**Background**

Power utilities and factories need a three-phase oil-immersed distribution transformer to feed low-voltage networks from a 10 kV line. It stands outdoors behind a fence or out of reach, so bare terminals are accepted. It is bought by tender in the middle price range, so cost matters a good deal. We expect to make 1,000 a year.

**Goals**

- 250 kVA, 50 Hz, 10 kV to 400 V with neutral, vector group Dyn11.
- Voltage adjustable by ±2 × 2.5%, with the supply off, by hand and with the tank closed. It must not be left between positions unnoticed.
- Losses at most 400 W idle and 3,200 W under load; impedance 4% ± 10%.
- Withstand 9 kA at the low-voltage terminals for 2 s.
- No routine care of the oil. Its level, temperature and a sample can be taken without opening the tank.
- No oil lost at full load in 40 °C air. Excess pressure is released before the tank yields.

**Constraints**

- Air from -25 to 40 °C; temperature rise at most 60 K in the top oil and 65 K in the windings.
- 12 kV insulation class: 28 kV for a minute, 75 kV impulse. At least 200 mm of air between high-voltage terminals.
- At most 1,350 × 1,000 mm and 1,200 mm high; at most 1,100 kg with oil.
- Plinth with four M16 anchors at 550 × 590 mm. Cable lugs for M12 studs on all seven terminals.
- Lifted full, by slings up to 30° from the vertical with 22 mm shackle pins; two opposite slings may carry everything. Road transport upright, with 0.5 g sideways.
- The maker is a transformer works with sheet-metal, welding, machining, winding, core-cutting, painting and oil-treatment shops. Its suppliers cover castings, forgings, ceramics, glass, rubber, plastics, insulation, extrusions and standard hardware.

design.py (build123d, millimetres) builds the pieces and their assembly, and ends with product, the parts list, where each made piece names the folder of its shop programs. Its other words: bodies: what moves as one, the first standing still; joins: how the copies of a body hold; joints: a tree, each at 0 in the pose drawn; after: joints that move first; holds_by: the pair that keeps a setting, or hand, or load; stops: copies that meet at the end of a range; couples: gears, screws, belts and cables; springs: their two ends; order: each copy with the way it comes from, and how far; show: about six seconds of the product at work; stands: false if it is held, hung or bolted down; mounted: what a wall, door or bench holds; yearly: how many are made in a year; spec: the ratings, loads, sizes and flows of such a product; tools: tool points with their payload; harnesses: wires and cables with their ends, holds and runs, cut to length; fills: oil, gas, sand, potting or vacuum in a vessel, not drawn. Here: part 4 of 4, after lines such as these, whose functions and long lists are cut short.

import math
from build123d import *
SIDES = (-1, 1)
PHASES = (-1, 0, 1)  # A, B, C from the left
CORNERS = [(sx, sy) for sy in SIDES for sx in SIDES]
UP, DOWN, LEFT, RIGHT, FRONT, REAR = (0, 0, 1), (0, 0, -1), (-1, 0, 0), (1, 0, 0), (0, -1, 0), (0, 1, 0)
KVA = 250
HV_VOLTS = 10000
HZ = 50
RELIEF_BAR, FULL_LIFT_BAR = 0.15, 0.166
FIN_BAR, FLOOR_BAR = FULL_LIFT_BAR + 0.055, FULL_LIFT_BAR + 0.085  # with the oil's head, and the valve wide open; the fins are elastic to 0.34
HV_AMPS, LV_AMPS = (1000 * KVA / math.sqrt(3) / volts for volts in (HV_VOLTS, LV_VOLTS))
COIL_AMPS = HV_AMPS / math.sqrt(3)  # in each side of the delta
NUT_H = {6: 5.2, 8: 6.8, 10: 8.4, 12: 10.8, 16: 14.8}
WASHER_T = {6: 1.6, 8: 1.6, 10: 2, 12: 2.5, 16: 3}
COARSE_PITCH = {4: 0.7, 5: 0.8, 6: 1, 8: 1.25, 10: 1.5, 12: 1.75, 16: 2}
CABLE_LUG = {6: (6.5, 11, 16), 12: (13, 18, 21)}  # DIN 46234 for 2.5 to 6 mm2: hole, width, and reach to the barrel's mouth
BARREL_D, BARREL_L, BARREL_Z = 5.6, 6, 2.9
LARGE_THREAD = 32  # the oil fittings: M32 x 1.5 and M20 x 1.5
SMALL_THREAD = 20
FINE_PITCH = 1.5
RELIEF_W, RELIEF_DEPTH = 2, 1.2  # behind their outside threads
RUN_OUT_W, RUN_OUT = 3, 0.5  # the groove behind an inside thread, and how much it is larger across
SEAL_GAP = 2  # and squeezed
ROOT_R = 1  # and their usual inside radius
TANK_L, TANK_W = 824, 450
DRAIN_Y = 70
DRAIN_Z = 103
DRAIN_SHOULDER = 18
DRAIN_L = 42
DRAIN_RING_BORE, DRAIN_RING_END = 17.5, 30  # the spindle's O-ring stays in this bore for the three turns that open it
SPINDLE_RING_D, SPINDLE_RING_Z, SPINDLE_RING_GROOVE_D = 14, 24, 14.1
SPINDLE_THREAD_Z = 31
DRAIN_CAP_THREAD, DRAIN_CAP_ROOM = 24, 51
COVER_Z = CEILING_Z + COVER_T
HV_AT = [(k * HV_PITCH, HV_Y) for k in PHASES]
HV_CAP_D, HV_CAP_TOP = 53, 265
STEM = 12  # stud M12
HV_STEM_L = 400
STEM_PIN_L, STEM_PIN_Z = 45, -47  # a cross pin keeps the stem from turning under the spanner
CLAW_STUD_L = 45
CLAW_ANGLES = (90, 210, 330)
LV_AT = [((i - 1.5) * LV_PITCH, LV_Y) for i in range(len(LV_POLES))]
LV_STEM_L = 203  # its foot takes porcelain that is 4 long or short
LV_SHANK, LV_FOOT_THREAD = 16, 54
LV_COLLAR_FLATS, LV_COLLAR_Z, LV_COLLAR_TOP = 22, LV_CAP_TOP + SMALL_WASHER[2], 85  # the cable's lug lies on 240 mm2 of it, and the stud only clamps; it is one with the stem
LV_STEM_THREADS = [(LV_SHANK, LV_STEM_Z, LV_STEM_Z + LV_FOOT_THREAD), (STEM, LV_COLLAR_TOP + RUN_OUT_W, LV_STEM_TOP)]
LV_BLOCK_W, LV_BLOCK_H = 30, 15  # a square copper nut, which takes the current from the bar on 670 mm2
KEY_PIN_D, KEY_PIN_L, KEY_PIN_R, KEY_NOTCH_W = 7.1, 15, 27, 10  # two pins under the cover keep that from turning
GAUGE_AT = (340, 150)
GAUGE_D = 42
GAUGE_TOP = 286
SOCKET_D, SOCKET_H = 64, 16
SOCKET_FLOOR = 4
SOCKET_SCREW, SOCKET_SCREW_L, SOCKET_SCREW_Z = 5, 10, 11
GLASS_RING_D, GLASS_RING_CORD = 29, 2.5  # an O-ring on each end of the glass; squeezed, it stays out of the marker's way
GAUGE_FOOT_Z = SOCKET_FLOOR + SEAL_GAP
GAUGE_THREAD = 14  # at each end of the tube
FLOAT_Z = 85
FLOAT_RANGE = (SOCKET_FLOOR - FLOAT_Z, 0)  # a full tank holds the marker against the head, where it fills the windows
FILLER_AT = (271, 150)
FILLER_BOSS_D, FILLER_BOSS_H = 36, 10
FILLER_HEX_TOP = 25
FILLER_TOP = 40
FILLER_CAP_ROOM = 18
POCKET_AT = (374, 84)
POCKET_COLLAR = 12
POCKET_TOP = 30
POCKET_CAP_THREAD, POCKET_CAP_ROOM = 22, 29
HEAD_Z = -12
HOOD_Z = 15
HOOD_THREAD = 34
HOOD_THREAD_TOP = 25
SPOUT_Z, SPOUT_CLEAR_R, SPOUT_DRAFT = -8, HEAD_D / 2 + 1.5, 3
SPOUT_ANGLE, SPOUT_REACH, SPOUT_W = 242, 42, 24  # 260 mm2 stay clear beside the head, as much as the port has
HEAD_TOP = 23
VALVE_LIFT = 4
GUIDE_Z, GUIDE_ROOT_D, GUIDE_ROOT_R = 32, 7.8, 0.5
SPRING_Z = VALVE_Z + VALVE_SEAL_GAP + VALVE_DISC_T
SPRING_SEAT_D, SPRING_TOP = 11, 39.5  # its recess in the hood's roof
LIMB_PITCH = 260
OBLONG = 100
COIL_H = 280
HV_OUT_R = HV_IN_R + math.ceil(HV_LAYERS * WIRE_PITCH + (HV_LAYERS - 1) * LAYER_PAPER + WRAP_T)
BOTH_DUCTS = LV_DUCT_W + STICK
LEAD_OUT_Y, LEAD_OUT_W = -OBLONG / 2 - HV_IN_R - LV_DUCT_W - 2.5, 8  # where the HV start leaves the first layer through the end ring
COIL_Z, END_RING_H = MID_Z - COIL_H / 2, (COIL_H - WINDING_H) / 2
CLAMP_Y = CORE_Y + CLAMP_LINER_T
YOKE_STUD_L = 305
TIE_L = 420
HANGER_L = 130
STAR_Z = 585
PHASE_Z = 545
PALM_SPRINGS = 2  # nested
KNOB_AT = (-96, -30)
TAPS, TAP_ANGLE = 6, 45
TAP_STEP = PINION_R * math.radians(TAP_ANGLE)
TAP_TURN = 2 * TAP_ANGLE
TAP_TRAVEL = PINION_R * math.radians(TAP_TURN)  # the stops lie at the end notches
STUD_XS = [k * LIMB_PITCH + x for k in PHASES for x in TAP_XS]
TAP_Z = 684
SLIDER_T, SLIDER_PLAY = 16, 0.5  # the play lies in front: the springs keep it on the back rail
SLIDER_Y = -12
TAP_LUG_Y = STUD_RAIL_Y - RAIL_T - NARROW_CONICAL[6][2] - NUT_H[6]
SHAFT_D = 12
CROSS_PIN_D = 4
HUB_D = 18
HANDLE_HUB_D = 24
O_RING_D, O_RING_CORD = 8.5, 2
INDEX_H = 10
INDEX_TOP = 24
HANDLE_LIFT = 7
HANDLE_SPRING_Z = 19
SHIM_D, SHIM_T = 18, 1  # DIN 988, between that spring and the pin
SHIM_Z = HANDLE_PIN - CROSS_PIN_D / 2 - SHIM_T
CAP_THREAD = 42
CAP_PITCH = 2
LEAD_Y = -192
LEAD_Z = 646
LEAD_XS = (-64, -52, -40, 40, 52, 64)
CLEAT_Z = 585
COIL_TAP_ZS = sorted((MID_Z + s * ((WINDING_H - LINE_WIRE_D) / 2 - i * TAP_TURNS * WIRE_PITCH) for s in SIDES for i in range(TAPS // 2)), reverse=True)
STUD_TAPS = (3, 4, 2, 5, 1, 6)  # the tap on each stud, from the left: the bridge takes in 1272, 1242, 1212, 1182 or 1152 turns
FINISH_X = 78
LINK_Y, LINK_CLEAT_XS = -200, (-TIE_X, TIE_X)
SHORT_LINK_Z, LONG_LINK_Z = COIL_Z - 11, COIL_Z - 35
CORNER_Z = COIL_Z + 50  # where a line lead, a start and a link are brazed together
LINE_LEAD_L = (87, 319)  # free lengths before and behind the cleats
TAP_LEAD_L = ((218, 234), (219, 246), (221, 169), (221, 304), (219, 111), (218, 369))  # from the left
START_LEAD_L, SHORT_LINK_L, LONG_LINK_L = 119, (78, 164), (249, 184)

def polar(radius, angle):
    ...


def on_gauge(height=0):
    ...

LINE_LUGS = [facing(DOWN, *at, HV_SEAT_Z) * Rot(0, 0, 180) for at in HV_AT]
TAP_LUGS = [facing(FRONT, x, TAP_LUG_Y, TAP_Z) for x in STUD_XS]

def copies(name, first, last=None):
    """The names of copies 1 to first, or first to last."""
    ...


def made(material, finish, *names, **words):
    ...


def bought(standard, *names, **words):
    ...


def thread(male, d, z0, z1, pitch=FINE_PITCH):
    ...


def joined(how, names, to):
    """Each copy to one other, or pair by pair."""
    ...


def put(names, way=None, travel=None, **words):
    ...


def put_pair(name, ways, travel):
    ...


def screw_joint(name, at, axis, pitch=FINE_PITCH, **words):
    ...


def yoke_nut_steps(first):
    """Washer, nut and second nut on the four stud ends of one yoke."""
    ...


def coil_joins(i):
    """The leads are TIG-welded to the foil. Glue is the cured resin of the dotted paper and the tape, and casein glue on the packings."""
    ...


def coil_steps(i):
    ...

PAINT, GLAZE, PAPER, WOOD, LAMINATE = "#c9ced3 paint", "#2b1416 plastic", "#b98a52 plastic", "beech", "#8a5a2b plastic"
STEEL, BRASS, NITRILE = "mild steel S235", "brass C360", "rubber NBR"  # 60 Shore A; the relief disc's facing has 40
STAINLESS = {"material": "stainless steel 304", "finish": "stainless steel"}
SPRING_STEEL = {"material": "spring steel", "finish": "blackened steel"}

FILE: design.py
TINNED_BRASS = {"material": "brass C260", "finish": "tin"}
TINNED_COPPER = {"material": "copper ETP", "finish": "tin"}
CLAW_COLOURS = ("Yellow", "Green", "Red")
DRAIN_AT = [-TANK_L / 2 - DRAIN_L, DRAIN_Y, DRAIN_Z]
KNOB = [*KNOB_AT, COVER_Z]
# Degrees until each is clear; a cap leaves its thread sooner, and is lifted the rest of the way
OFF = {"tap cap": 360 * 60 / CAP_PITCH, **{name: 360 * lift / FINE_PITCH for name, lift in (("drain cap", 53), ("drain valve", 19.5), ("filler cap", 15), ("pocket cap", 21))}}
CAPS = ("tap cap", "drain cap", "filler cap", "pocket cap")
DRAIN_OPEN = 3 * 360

PIECES = {
    **made(STEEL, PAINT, "Tank pan", "Pan end", "Pan drain end", "Base channel", "Base gusset", "Locating pin", "Long fin rod", "End fin rod", "Long rim", "End rim",
           "Rim gusset", "Long gasket stop", "End gasket stop", "Tank hook", "Plate bracket", "Cover", "Cover rib", "Lifting lug", "Lug backing", "Hanger boss",
           "Switch bracket", "Bar bracket"),
    **made("steel HC340LA", PAINT, "Long fin wall", "End fin wall"),  # 340 MPa yield
    **made("steel DC01", PAINT, "Corner strip"),
    **made("stainless steel 304", "stainless steel", "Rating plate", "Earth boss", "Switch boss"),
    **made("stainless steel 304", "stainless steel", "Relief spring", "Handle spring"),
    **made(STEEL, PAINT, "Drain body", threads=[thread(True, LARGE_THREAD, DRAIN_SHOULDER + RELIEF_W, DRAIN_L), thread(False, SMALL_THREAD, DRAIN_RING_END + RUN_OUT_W, DRAIN_L)]),
    **made(BRASS, "brass", "Drain spindle", threads=[thread(True, SMALL_THREAD, SPINDLE_THREAD_Z, DRAIN_L)]),
    **made(STEEL, PAINT, "Drain cap", threads=[thread(False, LARGE_THREAD, 0, DRAIN_CAP_THREAD)]),
    **made(STEEL, PAINT, "Filler boss", threads=[thread(False, SMALL_THREAD, 0, FILLER_BOSS_H)]),
    **made(BRASS, "brass", "Filler neck", threads=[thread(True, SMALL_THREAD, 1, FILLER_BOSS_H + SEAL_GAP - RELIEF_W), thread(True, SMALL_THREAD, FILLER_HEX_TOP + RELIEF_W, FILLER_TOP)]),
    **made("PA6-GF30", "black plastic", "Filler cap", threads=[thread(False, SMALL_THREAD, 0, FILLER_CAP_ROOM - 1)]),
    **made(STEEL, PAINT, "Thermometer pocket", threads=[thread(True, SMALL_THREAD, POCKET_COLLAR + RELIEF_W, POCKET_TOP)]),
    **made(BRASS, "nickel", "Pocket cap", threads=[thread(False, SMALL_THREAD, 0, POCKET_CAP_THREAD)]),
    **made(NITRILE, "black rubber", "Cover gasket", "HV gasket", "LV gasket", "Stem seal", "LV stem seal", "Large seal", "Filler seal", "Relief seal", "Clamp pad"),
    **bought(f"ORING {GLASS_RING_D}x{GLASS_RING_CORD}", "Glass seal", material=NITRILE),

    **made("porcelain", GLAZE, "HV porcelain", "HV cap"),
    **made("porcelain", "#1e1315 plastic", "LV porcelain", "LV cap", "LV lower porcelain"),
    **made(BRASS, "tin", "HV stem"),
    **made("copper ETP", "tin", "LV stem", threads=[thread(True, d, z0, z1, COARSE_PITCH[d]) for d, z0, z1 in LV_STEM_THREADS]),
    **made("copper ETP", "tin", "LV stem block", threads=[thread(False, LV_SHANK, 0, LV_BLOCK_H, COARSE_PITCH[LV_SHANK])]),
    **made("phenolic laminate", LAMINATE, "HV stem guide", "Rail spacer", "Tap slider"),
    **made("G10 laminate", "#b9c27f plastic", "Back rail", "Stud rail"),
    **made("aluminium A380", "#f2cb3c paint", "Yellow claw", folder="claw"),
    **made("aluminium A380", "#3aa584 paint", "Green claw", folder="claw"),
    **made("aluminium A380", "#d62b38 paint", "Red claw", folder="claw"),

    **made(STEEL, PAINT, "Gauge socket", threads=[thread(False, GAUGE_D, SOCKET_FLOOR + RUN_OUT_W, SOCKET_H)]),
    **made("aluminium 6061-T6", "#dcdedf paint", "Gauge tube", threads=[thread(True, GAUGE_D, z, z + GAUGE_THREAD) for z in (GAUGE_FOOT_Z, GAUGE_TOP - GAUGE_THREAD)]),
    **made("aluminium 6061-T6", "anodised aluminium", "Gauge head", threads=[thread(False, GAUGE_D, HEAD_Z, -RUN_OUT_W), thread(True, HOOD_THREAD, HOOD_Z + RELIEF_W, HEAD_TOP)]),
    **made("borosilicate glass 3.3", "clear", "Gauge glass"),
    **made("foam", "black rubber", "Float"),  # hard closed-cell nitrile, which takes up no oil
    **made("aluminium 6061-T6", "aluminium", "Float rod"),
    **made("PA6", "#1f4fa8 plastic", "Level marker"),
    **made(BRASS, "brass", "Relief disc", "Tap shaft"),
    **made("brass C260", "silver", "Tap stud"),
    **made("copper ETP", "silver", "Tap bridge"),
    **made("PA6-GF30", "#d9961e plastic", "Relief hood", threads=[thread(False, HOOD_THREAD, HOOD_Z, HOOD_THREAD_TOP)]),

    **made("PA6-GF30", "#c23a48 plastic", "Index ring", threads=[thread(True, CAP_THREAD, INDEX_H + ROOT_R, INDEX_TOP, CAP_PITCH)]),
    **made("PA6-GF30", "black plastic", "Tap cap", threads=[thread(False, CAP_THREAD, INDEX_H + ROOT_R, INDEX_TOP + 2, CAP_PITCH)]),
    **made("PA6-GF30", "#c23a48 plastic", "Tap handle"),
    **made("PA6-GF30", "#e8e2d0 plastic", "Tap pinion", "Tap rack"),
    **made("spring steel", "steel", "Tap spring"),

    **made("grain-oriented electrical steel", "#5d646b steel", "Core yoke", "Core upper yoke", "Core outer limb", "Core centre limb"),
    **made(STEEL, "#8c3b2e paint", "Core foot", "Lower clamp", "Upper clamp", "Cleat post"),
    **made("copper winding", "copper", "LV coil", "HV coil"),
    **made("insulation winding", PAPER, "Core cylinder", "Main cylinder", "LV edge strip", "Stud sleeve", "Tie rod sleeve"),
    **made("pressboard", PAPER, "Foot pad", "Clamp liner", "Window liner", "Phase barrier", "Yoke shield", "Limb packing", "LV cushion"),
    **made("laminated pressboard", PAPER, "End ring", "Duct stick", "LV duct stick"),
    **made("insulation winding", "#e9e2cc plastic", "Coil band"),
    **made("densified wood", WOOD, "Pressure beam", "Yoke block", "Lead cleat", "Link cleat", "Bar cleat"),
    **made("copper ETP", "copper", "LV start lead", "LV finish lead", "Star bar", "Neutral bar", "Phase bar a", "Phase bar b", "Phase bar c", "Earth strip"),

    **bought("ISO4017 M10x35", "Cover bolt", **STAINLESS),
    **bought("ISO7089 M10", "Cover washer", "Claw washer", **STAINLESS),
    **bought("ISO4032 M10", "Cover nut", "Claw nut", **STAINLESS),
    **bought("toothed washer DIN 6797 A M10", "Bonding washer", **STAINLESS, grams=0.9),
    **bought("ISO4017 M12x20", "Earth bolt", **STAINLESS),
    **bought("ISO7089 M12", "Earth washer", **STAINLESS),
    **bought("weld stud ISO 13918 M10x45", "Claw stud", **STAINLESS, grams=25, threads=[thread(True, 10, 5, CLAW_STUD_L)]),
    **bought(f"weld pin ISO 13918 UT {KEY_PIN_D}x{KEY_PIN_L}", "Key pin", material=STEEL, finish=PAINT, grams=4.8),
    **bought("ISO4035 M12", "Line nut", **TINNED_BRASS),
    **bought("ISO7089 M12", "HV washer", **TINNED_BRASS),
    **bought("small washer ISO 7092 M16", "LV washer", **TINNED_BRASS, grams=8.3),
    **bought("ISO4032 M12", "HV nut", **TINNED_BRASS),
    **bought("ISO4032 M16", "LV nut", **TINNED_BRASS),
    **bought(f"ISO4026 M{SOCKET_SCREW}x{SOCKET_SCREW_L}", "Socket screw", **STAINLESS),
    **bought("RIVET 3x3", "Plate rivet"),
    **bought(f"ORING {O_RING_D}x{O_RING_CORD}", "Shaft O-ring", material=NITRILE),
    **bought(f"ORING {SPINDLE_RING_D}x{O_RING_CORD}", "Spindle O-ring", material=NITRILE),
    **bought(f"spring pin ISO 8752 {CROSS_PIN_D}x{HUB_D}", "Cross pin", **SPRING_STEEL, grams=1.1),
    **bought(f"grooved pin ISO 8742 {CROSS_PIN_D}x{HANDLE_HUB_D}", "Handle pin", **STAINLESS, grams=2.4),
    **bought(f"spring pin ISO 8752 {CROSS_PIN_D}x{STEM_PIN_L}", "Stem pin", **STAINLESS, grams=2.8),
    **bought(f"shim ring DIN 988 {SHAFT_D}x{SHIM_D}x{SHIM_T}", "Handle shim", **STAINLESS, grams=1.1),
    **bought("ISO7045 M4x10", "Index screw"),
    **bought("ISO7045 M4x16", "Rack screw"),
    **bought("ISO4017 M6x55", "Rail bolt"),
    **bought("shim ring DIN 988 6x12x1", "Rail shim", **STAINLESS, grams=0.7),
    **bought("conical washer NF E 25-511 Z M6", "Tap washer", **SPRING_STEEL, grams=0.8),
    **bought("conical washer NF E 25-511 Z M12", "Line spring washer", **SPRING_STEEL, grams=4.2),
    **bought("ISO4032 M6", "Rail nut"),
    **bought("ISO4032 M6", "Tap nut", **TINNED_BRASS),
    **bought("ring cable lug DIN 46234 6-6", "Tap lug", **TINNED_COPPER, grams=1.7),
    **bought("ring cable lug DIN 46234 12-6", "Line lug", **TINNED_COPPER, grams=2.2),
    **bought("ISO4017 M8x20", "Strip bolt"),
    **bought("ISO4017 M8x40", "Cleat bolt"),
    **bought("ISO7089 M8", "Strip washer"),
    **bought("ISO4032 M8", "Strip nut"),
    **bought("ISO4017 M10x25", "Bar bolt"),
    **bought("ISO7089 M10", "Bar washer"),
    **bought("conical washer DIN 6796 M6", "Rail washer", **SPRING_STEEL, grams=1.4),
    **bought("conical washer DIN 6796 M8", "Cleat washer", **SPRING_STEEL, grams=3.1),
    **bought("conical washer DIN 6796 M10", "Bar spring washer", "Foot washer", **SPRING_STEEL, grams=6.5),
    **bought("disc spring DIN 2093 31.5x16.3x2", "Palm spring washer", **SPRING_STEEL, grams=8.9),
    **bought("ISO4032 M10", "Bar nut"),
    **bought("ISO4017 M10x20", "Foot bolt"),
    **bought("ISO7089 M12", "Tie washer", "Hanger washer"),
    **bought("ISO4032 M12", "Tie nut", "Hanger nut", "Hanger lock nut"),
    **bought(f"ROD M12x{TIE_L}", "Tie rod"),
    **bought(f"ROD M12x{HANGER_L}", "Hanger rod"),
    **bought(f"ROD M16x{YOKE_STUD_L}", "Yoke stud"),
    **bought("ISO7089 M16", "Yoke washer"),
    **bought("ISO4032 M16", "Yoke nut"),
}

JOINS = [
    # Tank: MAG seams, oil-tight
    *joined("weld", ["Pan end-1", "Pan drain end-1", "Earth boss-1", *copies("Base channel", 2), *copies("Base gusset", 4), *copies("Locating pin", 4), *copies("Long fin wall", 2)], "Tank pan-1"),
    *joined("weld", copies("Base gusset", 4), 2 * copies("Base channel", 2)),
    *joined("weld", ["Drain body-1", "End fin wall-1"], "Pan drain end-1"),
    ["End fin wall-2", "Pan end-1", "weld"],
    *[join for side in ("Long", "End") for join in (
        *joined("weld", copies(f"{side} rim", 2), copies(f"{side} fin wall", 2)),
        *joined("weld", copies(f"{side} fin rod", 4), sorted(2 * copies(f"{side} fin wall", 2))),
        *joined("weld", copies(f"{side} gasket stop", 2), copies(f"{side} rim", 2)))],
    *joined("weld", copies("Corner strip", 4), sorted(2 * copies("Long fin wall", 2))),
    *joined("weld", copies("Corner strip", 4), 2 * copies("End fin wall", 2)),
    *joined("weld", 2 * copies("End rim", 2), sorted(2 * copies("Long rim", 2))),
    *joined("weld", copies("Tank hook", 4), sorted(2 * copies("Long rim", 2))),
    ["Rim gusset-1", "End rim-1", "weld"],
    ["Plate bracket-1", "Long fin wall-2", "weld"],
    *joined("glue", copies("Long rim", 2) + copies("End rim", 2), "Cover gasket-1"),  # rubber cement keeps it in its place as the cover comes down
    # Cover: MAG seams, and drawn-arc studs
    *joined("weld", [*copies("Lifting lug", 4), *copies("Lug backing", 2), *copies("Hanger boss", 4), *copies("Cover rib", 2), *copies("Claw stud", 9), *copies("Key pin", 8),
                     "Filler boss-1", "Thermometer pocket-1", "Gauge socket-1", "Switch boss-1"], "Cover-1"),
    *joined("weld", copies("Switch bracket", 2) + copies("Bar bracket", 2), 2 * copies("Cover rib", 2)),
    *joined("press", copies("Stem pin", 3), copies("HV stem", 3)),
    *joined("glue", ["Float-1", "Level marker-1"], "Float rod-1"),
    ["Relief seal-1", "Relief disc-1", "glue"],
    *joined("press", ["Cross pin-1", "Handle pin-1"], "Tap shaft-1"),
    *[join for yoke in ("Core yoke-1", "Core upper yoke-1") for join in joined("glue", [*copies("Core outer limb", 2), "Core centre limb-1"], yoke)],
    # Clamping, insulation and coils
    *joined("weld", copies("Cleat post", 2), "Upper clamp-1"),
    *joined("glue", copies("Yoke block", 4), 2 * copies("Foot pad", 2)),
    *joined("glue", copies("Clamp liner", 4) + copies("Clamp pad", 2), "Core yoke-1"),
    *joined("glue", ["Yoke shield-1", *copies("Clamp liner", 5, 8), *copies("Clamp pad", 3, 4)], "Core upper yoke-1"),
    *joined("glue", copies("Link cleat", 2), "Pressure beam-1"),
    *[join for i in (1, 2, 3) for join in coil_joins(i)],
]

# Tightening, in N m: cover bolts 12, claws 10, HV stems 8, LV stems 16, palms 50, bar bolts 40, yoke studs 20, tie rods 10, rail bolts 4, tap nuts 3.
# An LV stem is held by its collar as its palm's nut is tightened: 15.6 kN all but flatten the disc springs, and take the copper to 126 of its 200 MPa.
# The M4 and M5 screws are set with locking compound.
TANK_STEPS = [
    put("Tank pan-1"), put("Pan end-1", RIGHT, 30), put("Pan drain end-1", LEFT, 30), put(copies("Locating pin", 4), UP, 100),
    put(copies("Base channel", 2), DOWN, 30), put(copies("Base gusset", 4), DOWN, 80), put("Earth boss-1", REAR, 30), put("Drain body-1", LEFT, 30),
    *put_pair("Long fin wall", (FRONT, REAR), 50), *put_pair("End fin wall", (LEFT, RIGHT), 50),
    *put_pair("Corner strip", [(sx, sy, 0) for sx, sy in CORNERS], 300),
    put(copies("Long rim", 2), UP, 50), put(copies("End rim", 2), UP, 100), put("Rim gusset-1", LEFT, 200),
    put(copies("Long gasket stop", 2) + copies("End gasket stop", 2), UP, 30),
    put(copies("Tank hook", 2) + copies("Long fin rod", 2), FRONT, 250), put(copies("Tank hook", 3, 4) + copies("Long fin rod", 3, 4) + ["Plate bracket-1"], REAR, 250),
    put(copies("End fin rod", 2), LEFT, 30), put(copies("End fin rod", 3, 4), RIGHT, 30),
    # Fittings, once the tank has been leak-tested and painted
    put(["Rating plate-1", "Earth washer-1"], REAR, 250), put([*copies("Plate rivet", 4), "Earth washer-2"], REAR, 250), put("Earth bolt-1", REAR, 250),
    {"group": "spindle", "steps": [put("Drain spindle-1"), put("Spindle O-ring-1", RIGHT, 50)]},
    put("@spindle", LEFT, 200), put("Large seal-1", LEFT, 200), put("Drain cap-1", LEFT, 200), put("Cover gasket-1", UP, 30),
]

SWITCH_STEPS = [
    {"group": "slider", "steps": [put("Tap slider-1"), put("Tap rack-1", UP, 20), put(copies("Rack screw", 2), UP, 30),
                                  put(copies("Tap spring", 3), FRONT, 30), put(copies("Tap bridge", 3), FRONT, 30)]},
    {"group": "switch", "steps": [
        put("Stud rail-1"), put(copies("Tap stud", 18), REAR, 40), put(copies("Tap washer", 18) + copies("Rail washer", 4), FRONT, 30), put(copies("Tap nut", 18), FRONT, 30),
        put(copies("Rail bolt", 2), FRONT, 70), put(copies("Rail spacer", 4), REAR, 60), put("@slider", REAR, 60), put("Back rail-1", REAR, 40),
        put(copies("Rail washer", 5, 6), REAR, 30), put(copies("Rail nut", 2), REAR, 30)]},
    {"group": "shaft", "steps": [put("Tap shaft-1"), put("Shaft O-ring-2", DOWN, 50), put("Shaft O-ring-1", DOWN, 50)]},
]

COVER_STEPS = [
    put("Cover-1"), put([*copies("Claw stud", 9), "Filler boss-1", "Thermometer pocket-1", "Gauge socket-1", "Switch boss-1"], UP, 200), put(copies("Lifting lug", 4), UP, 60),
    put(copies("Key pin", 8), DOWN, 150),
    put(copies("Hanger boss", 4) + copies("Lug backing", 2) + copies("Cover rib", 2), DOWN, 150), put(copies("Switch bracket", 2) + copies("Bar bracket", 2), DOWN, 150),
    # Tap switch, once the cover has been painted
    put("@shaft", UP, 120), put("Index ring-1", UP, 80), put(copies("Index screw", 2), UP, 80), put("Tap handle-1", UP, 80),
    put("Handle spring-1", UP, 80), put("Handle shim-1", UP, 80), put("Handle pin-1", path=[[40, 0, 0], [0, 0, 100]]),
    put("Tap pinion-1", DOWN, 150), put("Cross pin-1", path=[[40, 0, 0], [0, 0, -150]]),
    put("@switch", DOWN, 150), put(copies("Rail shim", 2), DOWN, 150), put(copies("Rail bolt", 3, 4), FRONT, 70), put("Tap cap-1", UP, 80),
    # Bushings
    put(copies("HV gasket", 3) + copies("LV gasket", 4), UP, 80), put(copies("HV porcelain", 3) + copies("LV porcelain", 4), UP, 150),
    *[put([f"{colour} claw-{i}" for colour in CLAW_COLOURS], path=[[0, 0, 47], [*polar(40, angle), 0]]) for i, angle in enumerate(CLAW_ANGLES, 1)],
    *[put(copies(name, 9)[i::3], path=[[0, 0, 15], [*polar(20, angle), 0]]) for name in ("Claw washer", "Claw nut") for i, angle in enumerate(CLAW_ANGLES)],
    *[put(f"@stem {phase}", DOWN, HV_STEM_L + 100) for phase in "ABC"],
    put(copies("HV stem guide", 3) + copies("LV cushion", 4), DOWN, 150), put(copies("LV lower porcelain", 4), DOWN, 150),
    put(copies("LV stem block", 4) + copies("HV nut", 4, 6), DOWN, 150),
    put(copies("Stem seal", 3) + copies("LV stem seal", 4), UP, 100), put(copies("HV cap", 3) + copies("LV cap", 4), UP, 100),
    put(copies("HV washer", 3) + copies("LV washer", 4), UP, 100), put(copies("HV nut", 3), UP, 100), put(copies("LV stem", 4), UP, LV_STEM_L + 100),
    # Hangers
    put(copies("Hanger rod", 4), DOWN, 150), put(copies("Hanger lock nut", 4), DOWN, 150), put(copies("Hanger nut", 4), DOWN, 60), put(copies("Hanger washer", 4), DOWN, 60),
]

ACTIVE_STEPS = [
    # Lower yoke and limbs: they are stacked and clamped lying flat, and then raised
    put(copies("Core foot", 2)), put(copies("Foot pad", 2), UP, 20), put(copies("Yoke block", 4), UP, 20),
    put("Core yoke-1", UP, 60), put([*copies("Core outer limb", 2), "Core centre limb-1"], UP, 150),
    put([*copies("Clamp liner", 2), "Clamp pad-1"], FRONT, 120), put([*copies("Clamp liner", 3, 4), "Clamp pad-2"], REAR, 120), *put_pair("Lower clamp", (FRONT, REAR), 120),
    put(copies("Stud sleeve", 2), UP, 550), put(copies("Yoke stud", 2), FRONT, 350),
    *yoke_nut_steps(1),
    *[put(copies(name, 2 + s, 3 + s), path=[[0, 0, 25], [0, 100 * s, 0]]) for name in ("Foot washer", "Foot bolt") for s in SIDES],
    # Coils
    put(copies("Pressure beam", 2), UP, 500), put(copies("Window liner", 2) + copies("Tie rod", 4), UP, 500), put(copies("Link cleat", 2), FRONT, 60),
    *[put(copies(name, first + 2 + s, first + 3 + s), path=[[0, 0, -35], [0, 100 * s, 0]]) for name, first in (("Tie washer", 0), ("Tie nut", 0), ("Tie nut", 8)) for s in SIDES],
    *[put(f"@coil {phase}", UP, 450) for phase in "ABC"], put(copies("Limb packing", 6), UP, 450),
    put(copies("Phase barrier", 2) + copies("Tie rod sleeve", 4), UP, 450), put(copies("Pressure beam", 3, 4), UP, 150), put(copies("Window liner", 3, 4), UP, 150),
    # Upper yoke: it is laid in strip by strip
    put("Core upper yoke-1", UP, 150), put(copies("Clamp liner", 5, 8) + copies("Clamp pad", 3, 4), UP, 120), put("@front clamp", UP, 120), put("Upper clamp-2", UP, 120),
    put(copies("Stud sleeve", 3, 4), UP, 120), put(copies("Yoke stud", 3, 4), FRONT, 350),
    put("Strip washer-1", UP, 50), put("Earth strip-1", UP, 80), put("Strip washer-2", UP, 50), put("Strip bolt-1", UP, 50),
    put("Strip nut-1", path=[[0, 0, -15], [60, 0, 0], [0, 100, 0]]),
    *yoke_nut_steps(5),
    *[put(copies(name, first + 2 + s, first + 3 + s), path=[[0, 0, 35], [0, 100 * s, 0]]) for name, first in (("Tie washer", 4), ("Tie nut", 4), ("Tie nut", 12)) for s in SIDES],
    put("Yoke shield-1", UP, 20),
    # LV bars
    put("Star bar-1", UP, 80), put("Neutral bar-1", REAR, 80), put(copies("Bar spring washer", 4), REAR, 60), put(copies("Bar bolt", 4), REAR, 80),
    put(["Phase bar a-1", "Phase bar b-1", "Phase bar c-1"], REAR, 100), put(copies("Bar spring washer", 5, 7), REAR, 40), put(copies("Bar bolt", 5, 7), REAR, 60),
    *[put(copies(name, first, last), path=[[0, -off, 0], [-32, 0, 0], [0, 0, PHASE_Z + 6 - z], [0, 120, 0]])
      for name, off in (("Bar washer", 14), ("Bar nut", 11)) for first, last, z in ((1, 4, STAR_Z), (5, 7, PHASE_Z))],
    put("Bar cleat-1", path=[[0, -5, 0], [500, 0, 0]]), put("Bar cleat-2", REAR, 40),
    # Cover, once core and coils have been dried and their nuts tightened again
    put("@cover", UP, 150), put(copies("Cleat washer", 3, 4), REAR, 100), put(copies("Cleat bolt", 3, 4), REAR, 150),
    *[put(copies(name, 6 + s, 7 + s), path=[[0, 0, -25], [0, 100 * s, 0]]) for name in ("Hanger washer", "Hanger nut") for s in SIDES],
    *[put(copies("Palm spring washer", 4 * i + 1, 4 * i + 4), path=[[0, 0, -27], [0, -30, 0]]) for i in range(PALM_SPRINGS)], put(copies("LV nut", 4), path=[[0, 0, -22], [0, -30, 0]]),
    # HV leads
    put(copies("Tap lug", 18), FRONT, 30), put(copies("Line lug", 3), path=[[0, 0, -18], [0, -25, 0]]),
    put("Lead cleat-1", FRONT, 150), put("Lead cleat-2", FRONT, 150), put(copies("Cleat washer", 2), FRONT, 150), put(copies("Cleat bolt", 2), FRONT, 200),
    put(copies("Tap washer", 19, 36), FRONT, 30), put(copies("Tap nut", 19, 36), FRONT, 30),
    *[put(copies(name, 3), path=[[0, 0, -18], [0, 25, 0]]) for name in ("Line spring washer", "Line nut")],
]

GAUGE_STEPS = [
    {"group": "float", "steps": [put("Float-1"), put("Float rod-1", UP, 20), put("Level marker-1", UP, 20)]},
    {"group": "disc", "steps": [put("Relief disc-1"), put("Relief seal-1", DOWN, 10)]},
    put("Large seal-2", UP, 30), put("Gauge tube-1", UP, 40), put("Socket screw-1", REAR, 30),
    put("Glass seal-1", UP, 120), put("Gauge glass-1", UP, 120), put("Glass seal-2", UP, 20), put("@float", UP, 200),
    put("Gauge head-1", UP, 30), put("@disc", UP, 20), put("Relief spring-1", UP, 40), put("Relief hood-1", UP, 70),
]

# Supply: 10 kV, 14.4 A at the three HV stems, through fuses outside. A line lead runs from each stem to a corner of the delta,
# where it is brazed to its coil's start and to the link from the finish of the coil before. Six tap leads go from each coil's outer layer
# to the switch, whose bridge closes the break in that layer (8.3 A).
# Output: 400 V, 361 A by the bars to the LV stems a, b, c and n; the LV coils are wound against the HV coils, which gives Dyn11.
# There is no auxiliary supply.


def on_coil(phase, x, z):
    """A lead's end on the front of an HV coil, x from its middle."""
    return {"on": f"HV coil-{phase + 1}", "by": "lead", "at": [PHASES[phase] * LIMB_PITCH + x, -OBLONG / 2 - math.sqrt((HV_OUT_R + BOTH_DUCTS)**2 - x**2), z], "out": FRONT}


def in_lug(name, place, d, stud, out):
    """A lead's end, crimped in its lug."""
    mouth = place * Pos(0, -CABLE_LUG[d][2], BARREL_Z)
    return {"on": stud, "drawn": name, "by": f"ring M{d}", "at": mouth.position, "out": out}


def in_cleat(x):
    return {"by": "Lead cleat-1", "at": [x, LEAD_Y, CLEAT_Z], "along": DOWN}


def wire(net, a, b, size, amps):
    return [net, f"{a}.1", f"{b}.1", f"{size} mm2 brown", round(amps, 1)]


def harness(name, ends, holds, runs, wires):
    return {"name": name, "after": "Lead cleat-1", "ends": ends, "holds": holds, "runs": [{"via": via, "dressed": True} for via in runs], "wires": wires}


def tap_lead(phase, place):
    """From the stud at that place, from the left, to its tap."""
    i, tap = TAPS * phase + place, STUD_TAPS[place]
    name, stud, x = f"Tap {'ABC'[phase]}{tap}", STUD_XS[i], PHASES[phase] * LIMB_PITCH + LEAD_XS[place]
    ends = {"stud": in_lug(f"Tap lug-{i + 1}", TAP_LUGS[i], 6, f"Tap stud-{i + 1}", DOWN), "coil": on_coil(phase, LEAD_XS[place], COIL_TAP_ZS[tap - 1])}
    upper, lower = TAP_LEAD_L[place]
    via = ["stud", upper, [stud, TAP_LUG_Y - 25, LEAD_Z], [x, -CLAMP_Y, LEAD_Z], [x, LEAD_Y + 25, LEAD_Z], [x, LEAD_Y, LEAD_Z - 25],
           "cleat", lower, [x, LEAD_Y, COIL_TAP_ZS[tap - 1] + 30], "coil"]
    return harness(name, ends, {"cleat": in_cleat(x)}, [via], [wire(name, "stud", "coil", 4, COIL_AMPS)])


def delta_corner(phase):
    """The line lead, this coil's start, and the link from the coil before; the link from C runs back to A under the other two."""
    name, before, z = f"Line {'ABC'[phase]}", (phase - 1) % 3, SHORT_LINK_Z if phase else LONG_LINK_Z
    stem_x, x, finish_x = HV_AT[phase][0], PHASES[phase] * LIMB_PITCH, PHASES[before] * LIMB_PITCH + FINISH_X
    ends = {"stem": in_lug(f"Line lug-{phase + 1}", LINE_LUGS[phase], STEM, f"HV stem-{phase + 1}", FRONT),
            "corner": {"by": "splice", "at": [x, LINK_Y, CORNER_Z], "along": DOWN},
            "start": {"on": f"HV coil-{phase + 1}", "by": "lead", "at": [x, LEAD_OUT_Y, COIL_Z + END_RING_H], "out": DOWN},
            "finish": on_coil(before, FINISH_X, COIL_TAP_ZS[-1])}
    holds = {f"cleat {i}": {"by": f"Link cleat-{i}", "at": [LINK_CLEAT_XS[i - 1], LINK_Y, z], "along": RIGHT if phase else LEFT} for i in ([phase] if phase else [1, 2])}
    line = ["stem", LINE_LEAD_L[0], [stem_x, LEAD_Y, LEAD_Z - 15], "cleat", LINE_LEAD_L[1], [x, LINK_Y, COIL_Z + COIL_H + 20], [x, LINK_Y, CORNER_Z + 40], "corner"]
    start = ["start", START_LEAD_L, [x, LEAD_OUT_Y, SHORT_LINK_Z], [x, LINK_Y, SHORT_LINK_Z], "corner"]
    if phase:
        link = ["finish", SHORT_LINK_L[0], f"cleat {phase}", SHORT_LINK_L[1], [x - 40, LINK_Y, z], "corner"]
    else:
        link = ["finish", LONG_LINK_L[0], [finish_x - 35, LINK_Y, z], "cleat 2", LIMB_PITCH, "cleat 1", LONG_LINK_L[1], [x + 40, LINK_Y, z], "corner"]
    wires = [wire(name, "stem", "corner", 6, HV_AMPS), *[wire(name, end, "corner", 4, COIL_AMPS) for end in ("start", "finish")]]
    return harness(name, ends, {"cleat": in_cleat(stem_x), **holds}, [line, start, link], wires)


HARNESSES = [leads for phase in range(3) for leads in (delta_corner(phase), *[tap_lead(phase, place) for place in range(TAPS)])]

product = {
    "name": "Oil-immersed distribution transformer 250 kVA",
    "yearly": 1000,
    "pieces": PIECES,
    "bodies": {
        "tank": ["Tank pan-1"],
        "tap cap": ["Tap cap-1"],
        "tap shaft": ["Tap shaft-1", "Tap pinion-1", "Cross pin-1", "Handle pin-1", "Handle shim-1", *copies("Shaft O-ring", 2)],
        "tap handle": ["Tap handle-1"],
        "tap slider": ["Tap slider-1", "Tap rack-1", *copies("Rack screw", 2), *copies("Tap bridge", 3), *copies("Tap spring", 3)],
        "float": ["Float-1", "Float rod-1", "Level marker-1"],
        "relief valve": ["Relief disc-1", "Relief seal-1"],
        "drain cap": ["Drain cap-1"],
        "drain valve": ["Drain spindle-1", "Spindle O-ring-1"],
        "filler cap": ["Filler cap-1"],
        "pocket cap": ["Pocket cap-1"],
    },
    "joins": JOINS,
    "joints": [
        screw_joint("tap cap", KNOB, UP, CAP_PITCH),
        {"name": "tap shaft", "type": "hinge", "on": "tank", "moves": "tap shaft", "at": KNOB, "axis": UP, "range": [-TAP_TURN, TAP_TURN],
         "after": {"tap cap": OFF["tap cap"], "tap handle": HANDLE_LIFT}, "holds_by": ["Tap handle-1", "Index ring-1"]},
        {"name": "tap handle", "type": "slide", "on": "tap shaft", "moves": "tap handle", "at": KNOB, "axis": UP, "range": [0, HANDLE_LIFT],
         "after": {"tap cap": OFF["tap cap"]}},
        {"name": "tap slider", "type": "slide", "on": "tank", "moves": "tap slider", "at": [0, SLIDER_Y + SLIDER_T / 2, TAP_Z], "axis": LEFT, "range": [-TAP_TRAVEL, TAP_TRAVEL]},
        # Float and relief disc are also free to turn
        {"name": "float", "type": "slide", "on": "tank", "moves": "float", "at": [*GAUGE_AT, COVER_Z + FLOAT_Z], "axis": UP, "range": FLOAT_RANGE, "holds_by": "load"},
        {"name": "relief valve", "type": "slide", "on": "tank", "moves": "relief valve", "at": [*GAUGE_AT, COVER_Z + GAUGE_TOP + GUIDE_Z], "axis": UP, "range": [0, VALVE_LIFT]},
        screw_joint("drain cap", DRAIN_AT, LEFT),
        screw_joint("drain valve", DRAIN_AT, LEFT, after={"drain cap": OFF["drain cap"]}),
        screw_joint("filler cap", [*FILLER_AT, COVER_Z + FILLER_TOP], UP),
        screw_joint("pocket cap", [*POCKET_AT, COVER_Z + POCKET_TOP], UP),
    ],

    "stops": [
        {"joint": "tap handle", "at": 0, "between": ["Tap handle-1", "Index ring-1"]},
        {"joint": "tap handle", "at": HANDLE_LIFT, "between": ["Tap handle-1", "Handle pin-1"]},
        *[{"joint": "tap slider", "at": s * TAP_TRAVEL, "between": ["Tap slider-1", "Rail spacer-3"]} for s in SIDES],
        {"joint": "float", "at": FLOAT_RANGE[0], "between": ["Float-1", "Gauge socket-1"]},
        {"joint": "float", "at": FLOAT_RANGE[1], "between": ["Level marker-1", "Gauge head-1"]},
        {"joint": "relief valve", "at": 0, "between": ["Relief seal-1", "Gauge head-1"]},
        {"joint": "relief valve", "at": VALVE_LIFT, "between": ["Relief disc-1", "Relief hood-1"]},
    ],
    "couples": [{"follows": "tap slider", "drive": "tap shaft", "ratio": TAP_STEP / TAP_ANGLE, "between": ["Tap rack-1", "Tap pinion-1"]}],
    "springs": [
        {"copy": "Relief spring-1", "from": ["tank", [*GAUGE_AT, COVER_Z + GAUGE_TOP + SPRING_TOP]], "to": ["relief valve", [*GAUGE_AT, COVER_Z + GAUGE_TOP + SPRING_Z]]},
        {"copy": "Handle spring-1", "from": ["tap shaft", [*KNOB_AT, COVER_Z + SHIM_Z]], "to": ["tap handle", [*KNOB_AT, COVER_Z + HANDLE_SPRING_Z]]},
    ],
    "harnesses": HARNESSES,
    # Filled in a vacuum chamber up into the gauge, and sealed with the oil at 48 C; if it is filled colder, 0.13 litres a kelvin are pumped off
    # at the drain once it is shut. Fins, floor and cover give 4.7 litres for each 0.1 bar: they take up 16.5 litres (9.5%) elastically,
    # from -25 C to the 102 C at which the valve lifts. In air of 40 C, full load makes 85 C, and 125% of it 102 C.
    # The tank is leak-tested empty at 0.2 bar; once it is filled, its valve limits the pressure.
    "fills": [{"in": "Tank pan-1", "of": "mineral oil", "litres": 173}],
    "order": [
        *TANK_STEPS,
        *SWITCH_STEPS,
        *[{"group": f"stem {phase}", "steps": [put(f"HV stem-{i}"), put(f"Stem pin-{i}", RIGHT, STEM_PIN_L)]} for i, phase in enumerate("ABC", 1)],
        {"group": "cover", "steps": COVER_STEPS},
        *[{"group": f"coil {phase}", "steps": coil_steps(i)} for i, phase in enumerate("ABC", 1)],
        {"group": "front clamp", "steps": [put("Upper clamp-1"), put(copies("Cleat post", 2), FRONT, 60)]},
        {"group": "active part", "steps": ACTIVE_STEPS},
        put("@active part", UP, 700),
        put(copies("Bonding washer", 2), UP, 20), put(copies("Cover washer", 30), UP, 20), put(copies("Cover bolt", 30), UP, 50),
        *[put(name, path=[[0, 0, -20], [0, 250 * s, 0]]) for name, s in zip(copies("Bonding washer", 3, 4), SIDES)],
        *[put(copies(name, before + first, before + last), path=[[0, 0, -20], [250 * v for v in way]])
          for name, before in (("Cover washer", 30), ("Cover nut", 0)) for first, last, way in ((1, 11, FRONT), (12, 22, REAR), (23, 26, LEFT), (27, 30, RIGHT))],
        put("Filler seal-1", UP, 30), put("Filler neck-1", UP, 40),
        *GAUGE_STEPS,
        put("Filler seal-2", UP, 30), put(["Filler cap-1", "Pocket cap-1"], UP, 40),
    ],
    "show": [
        {"move": {cap: OFF[cap] for cap in CAPS}, "seconds": 1},
        {"move": {"tap handle": HANDLE_LIFT}, "seconds": 0.3},
        {"move": {"tap shaft": TAP_TURN, "drain valve": DRAIN_OPEN, "float": FLOAT_RANGE[0]}, "seconds": 1},
        {"move": {"tap shaft": -TAP_TURN, "drain valve": 0, "float": 0}, "seconds": 1.5},
        {"move": {"tap shaft": 0, "relief valve": VALVE_LIFT}, "seconds": 1},
        {"move": {"tap handle": 0, "relief valve": 0}, "seconds": 0.3},
        {"move": {cap: 0 for cap in CAPS}, "seconds": 1},
    ],
    "stands": False,
    "mounted": copies("Base channel", 2),  # on the site's four M16 anchors; it also stands without them
    "spec": {
        "size": [1200, 886, 1066],
        "grams": 984000,
        "kva": KVA, "volts": HV_VOLTS, "amps": round(HV_AMPS, 1), "hz": HZ, "bil_kv": 75, "watts_lost": 3600, "cooling": "ONAN",
        "ka": 9,  # at the LV stems
        "ip": "IP00",  # bare terminals; the tank is sealed
        "use": "outdoor", "celsius": [-25, 40],
        "mates": [
            ["Cover-1", "tank hole 24/250", [*HV_AT[1], COVER_Z], UP],
            ["HV porcelain-2", "bushing 24/250", [*HV_AT[1], COVER_Z], UP],
            ["Cover-1", "tank hole 1/250", [*LV_AT[1], COVER_Z], UP],
            ["LV porcelain-2", "bushing 1/250", [*LV_AT[1], COVER_Z], UP],
            ["HV nut-2", "stud M12", [*HV_AT[1], COVER_Z + HV_CAP_TOP + WASHER_T[STEM] + NUT_H[STEM]], UP],
            ["LV stem-2", "stud M12", [*LV_AT[1], COVER_Z + LV_COLLAR_TOP], UP],
        ],
        "swap": {"pull": UP, "grip": "Lifting lug-1", "release": "cover bolts", "live": False, "tools": True},  # the slings take all four lugs
        "work": [{"drive": "tap shaft", "by": "hand", "out": "tap slider", "travel": 2 * TAP_TRAVEL, "newtons": 50}],
        # Two of the four slings, across the corners, bear the whole weight
        "loads": [{"in": "Tank pan-1", "bar": FLOOR_BAR}, {"in": "Long fin wall-1", "bar": FIN_BAR}, *[{"on": f"Lifting lug-{i}", "newtons": 4850, "way": UP} for i in (1, 4)]],
        "flows": [
            {"of": "mineral oil", "bar": FLOOR_BAR, "in": [-TANK_L / 2, DRAIN_Y, DRAIN_Z], "out": [DRAIN_AT[0] - 24, DRAIN_Y, DRAIN_Z],
             "open": {"drain cap": OFF["drain cap"], "drain valve": DRAIN_OPEN}, "shut": {"drain valve": 0}, "bore": 5},
            {"of": "mineral oil", "bar": RELIEF_BAR, "in": [*GAUGE_AT, COVER_Z + GAUGE_TOP + 5], "out": (on_gauge(SPOUT_Z + 3) * Pos(*polar(SPOUT_REACH - 10, SPOUT_ANGLE))).position,
             "open": {"relief valve": VALVE_LIFT}, "shut": {"relief valve": 0}},
        ],
    },
}
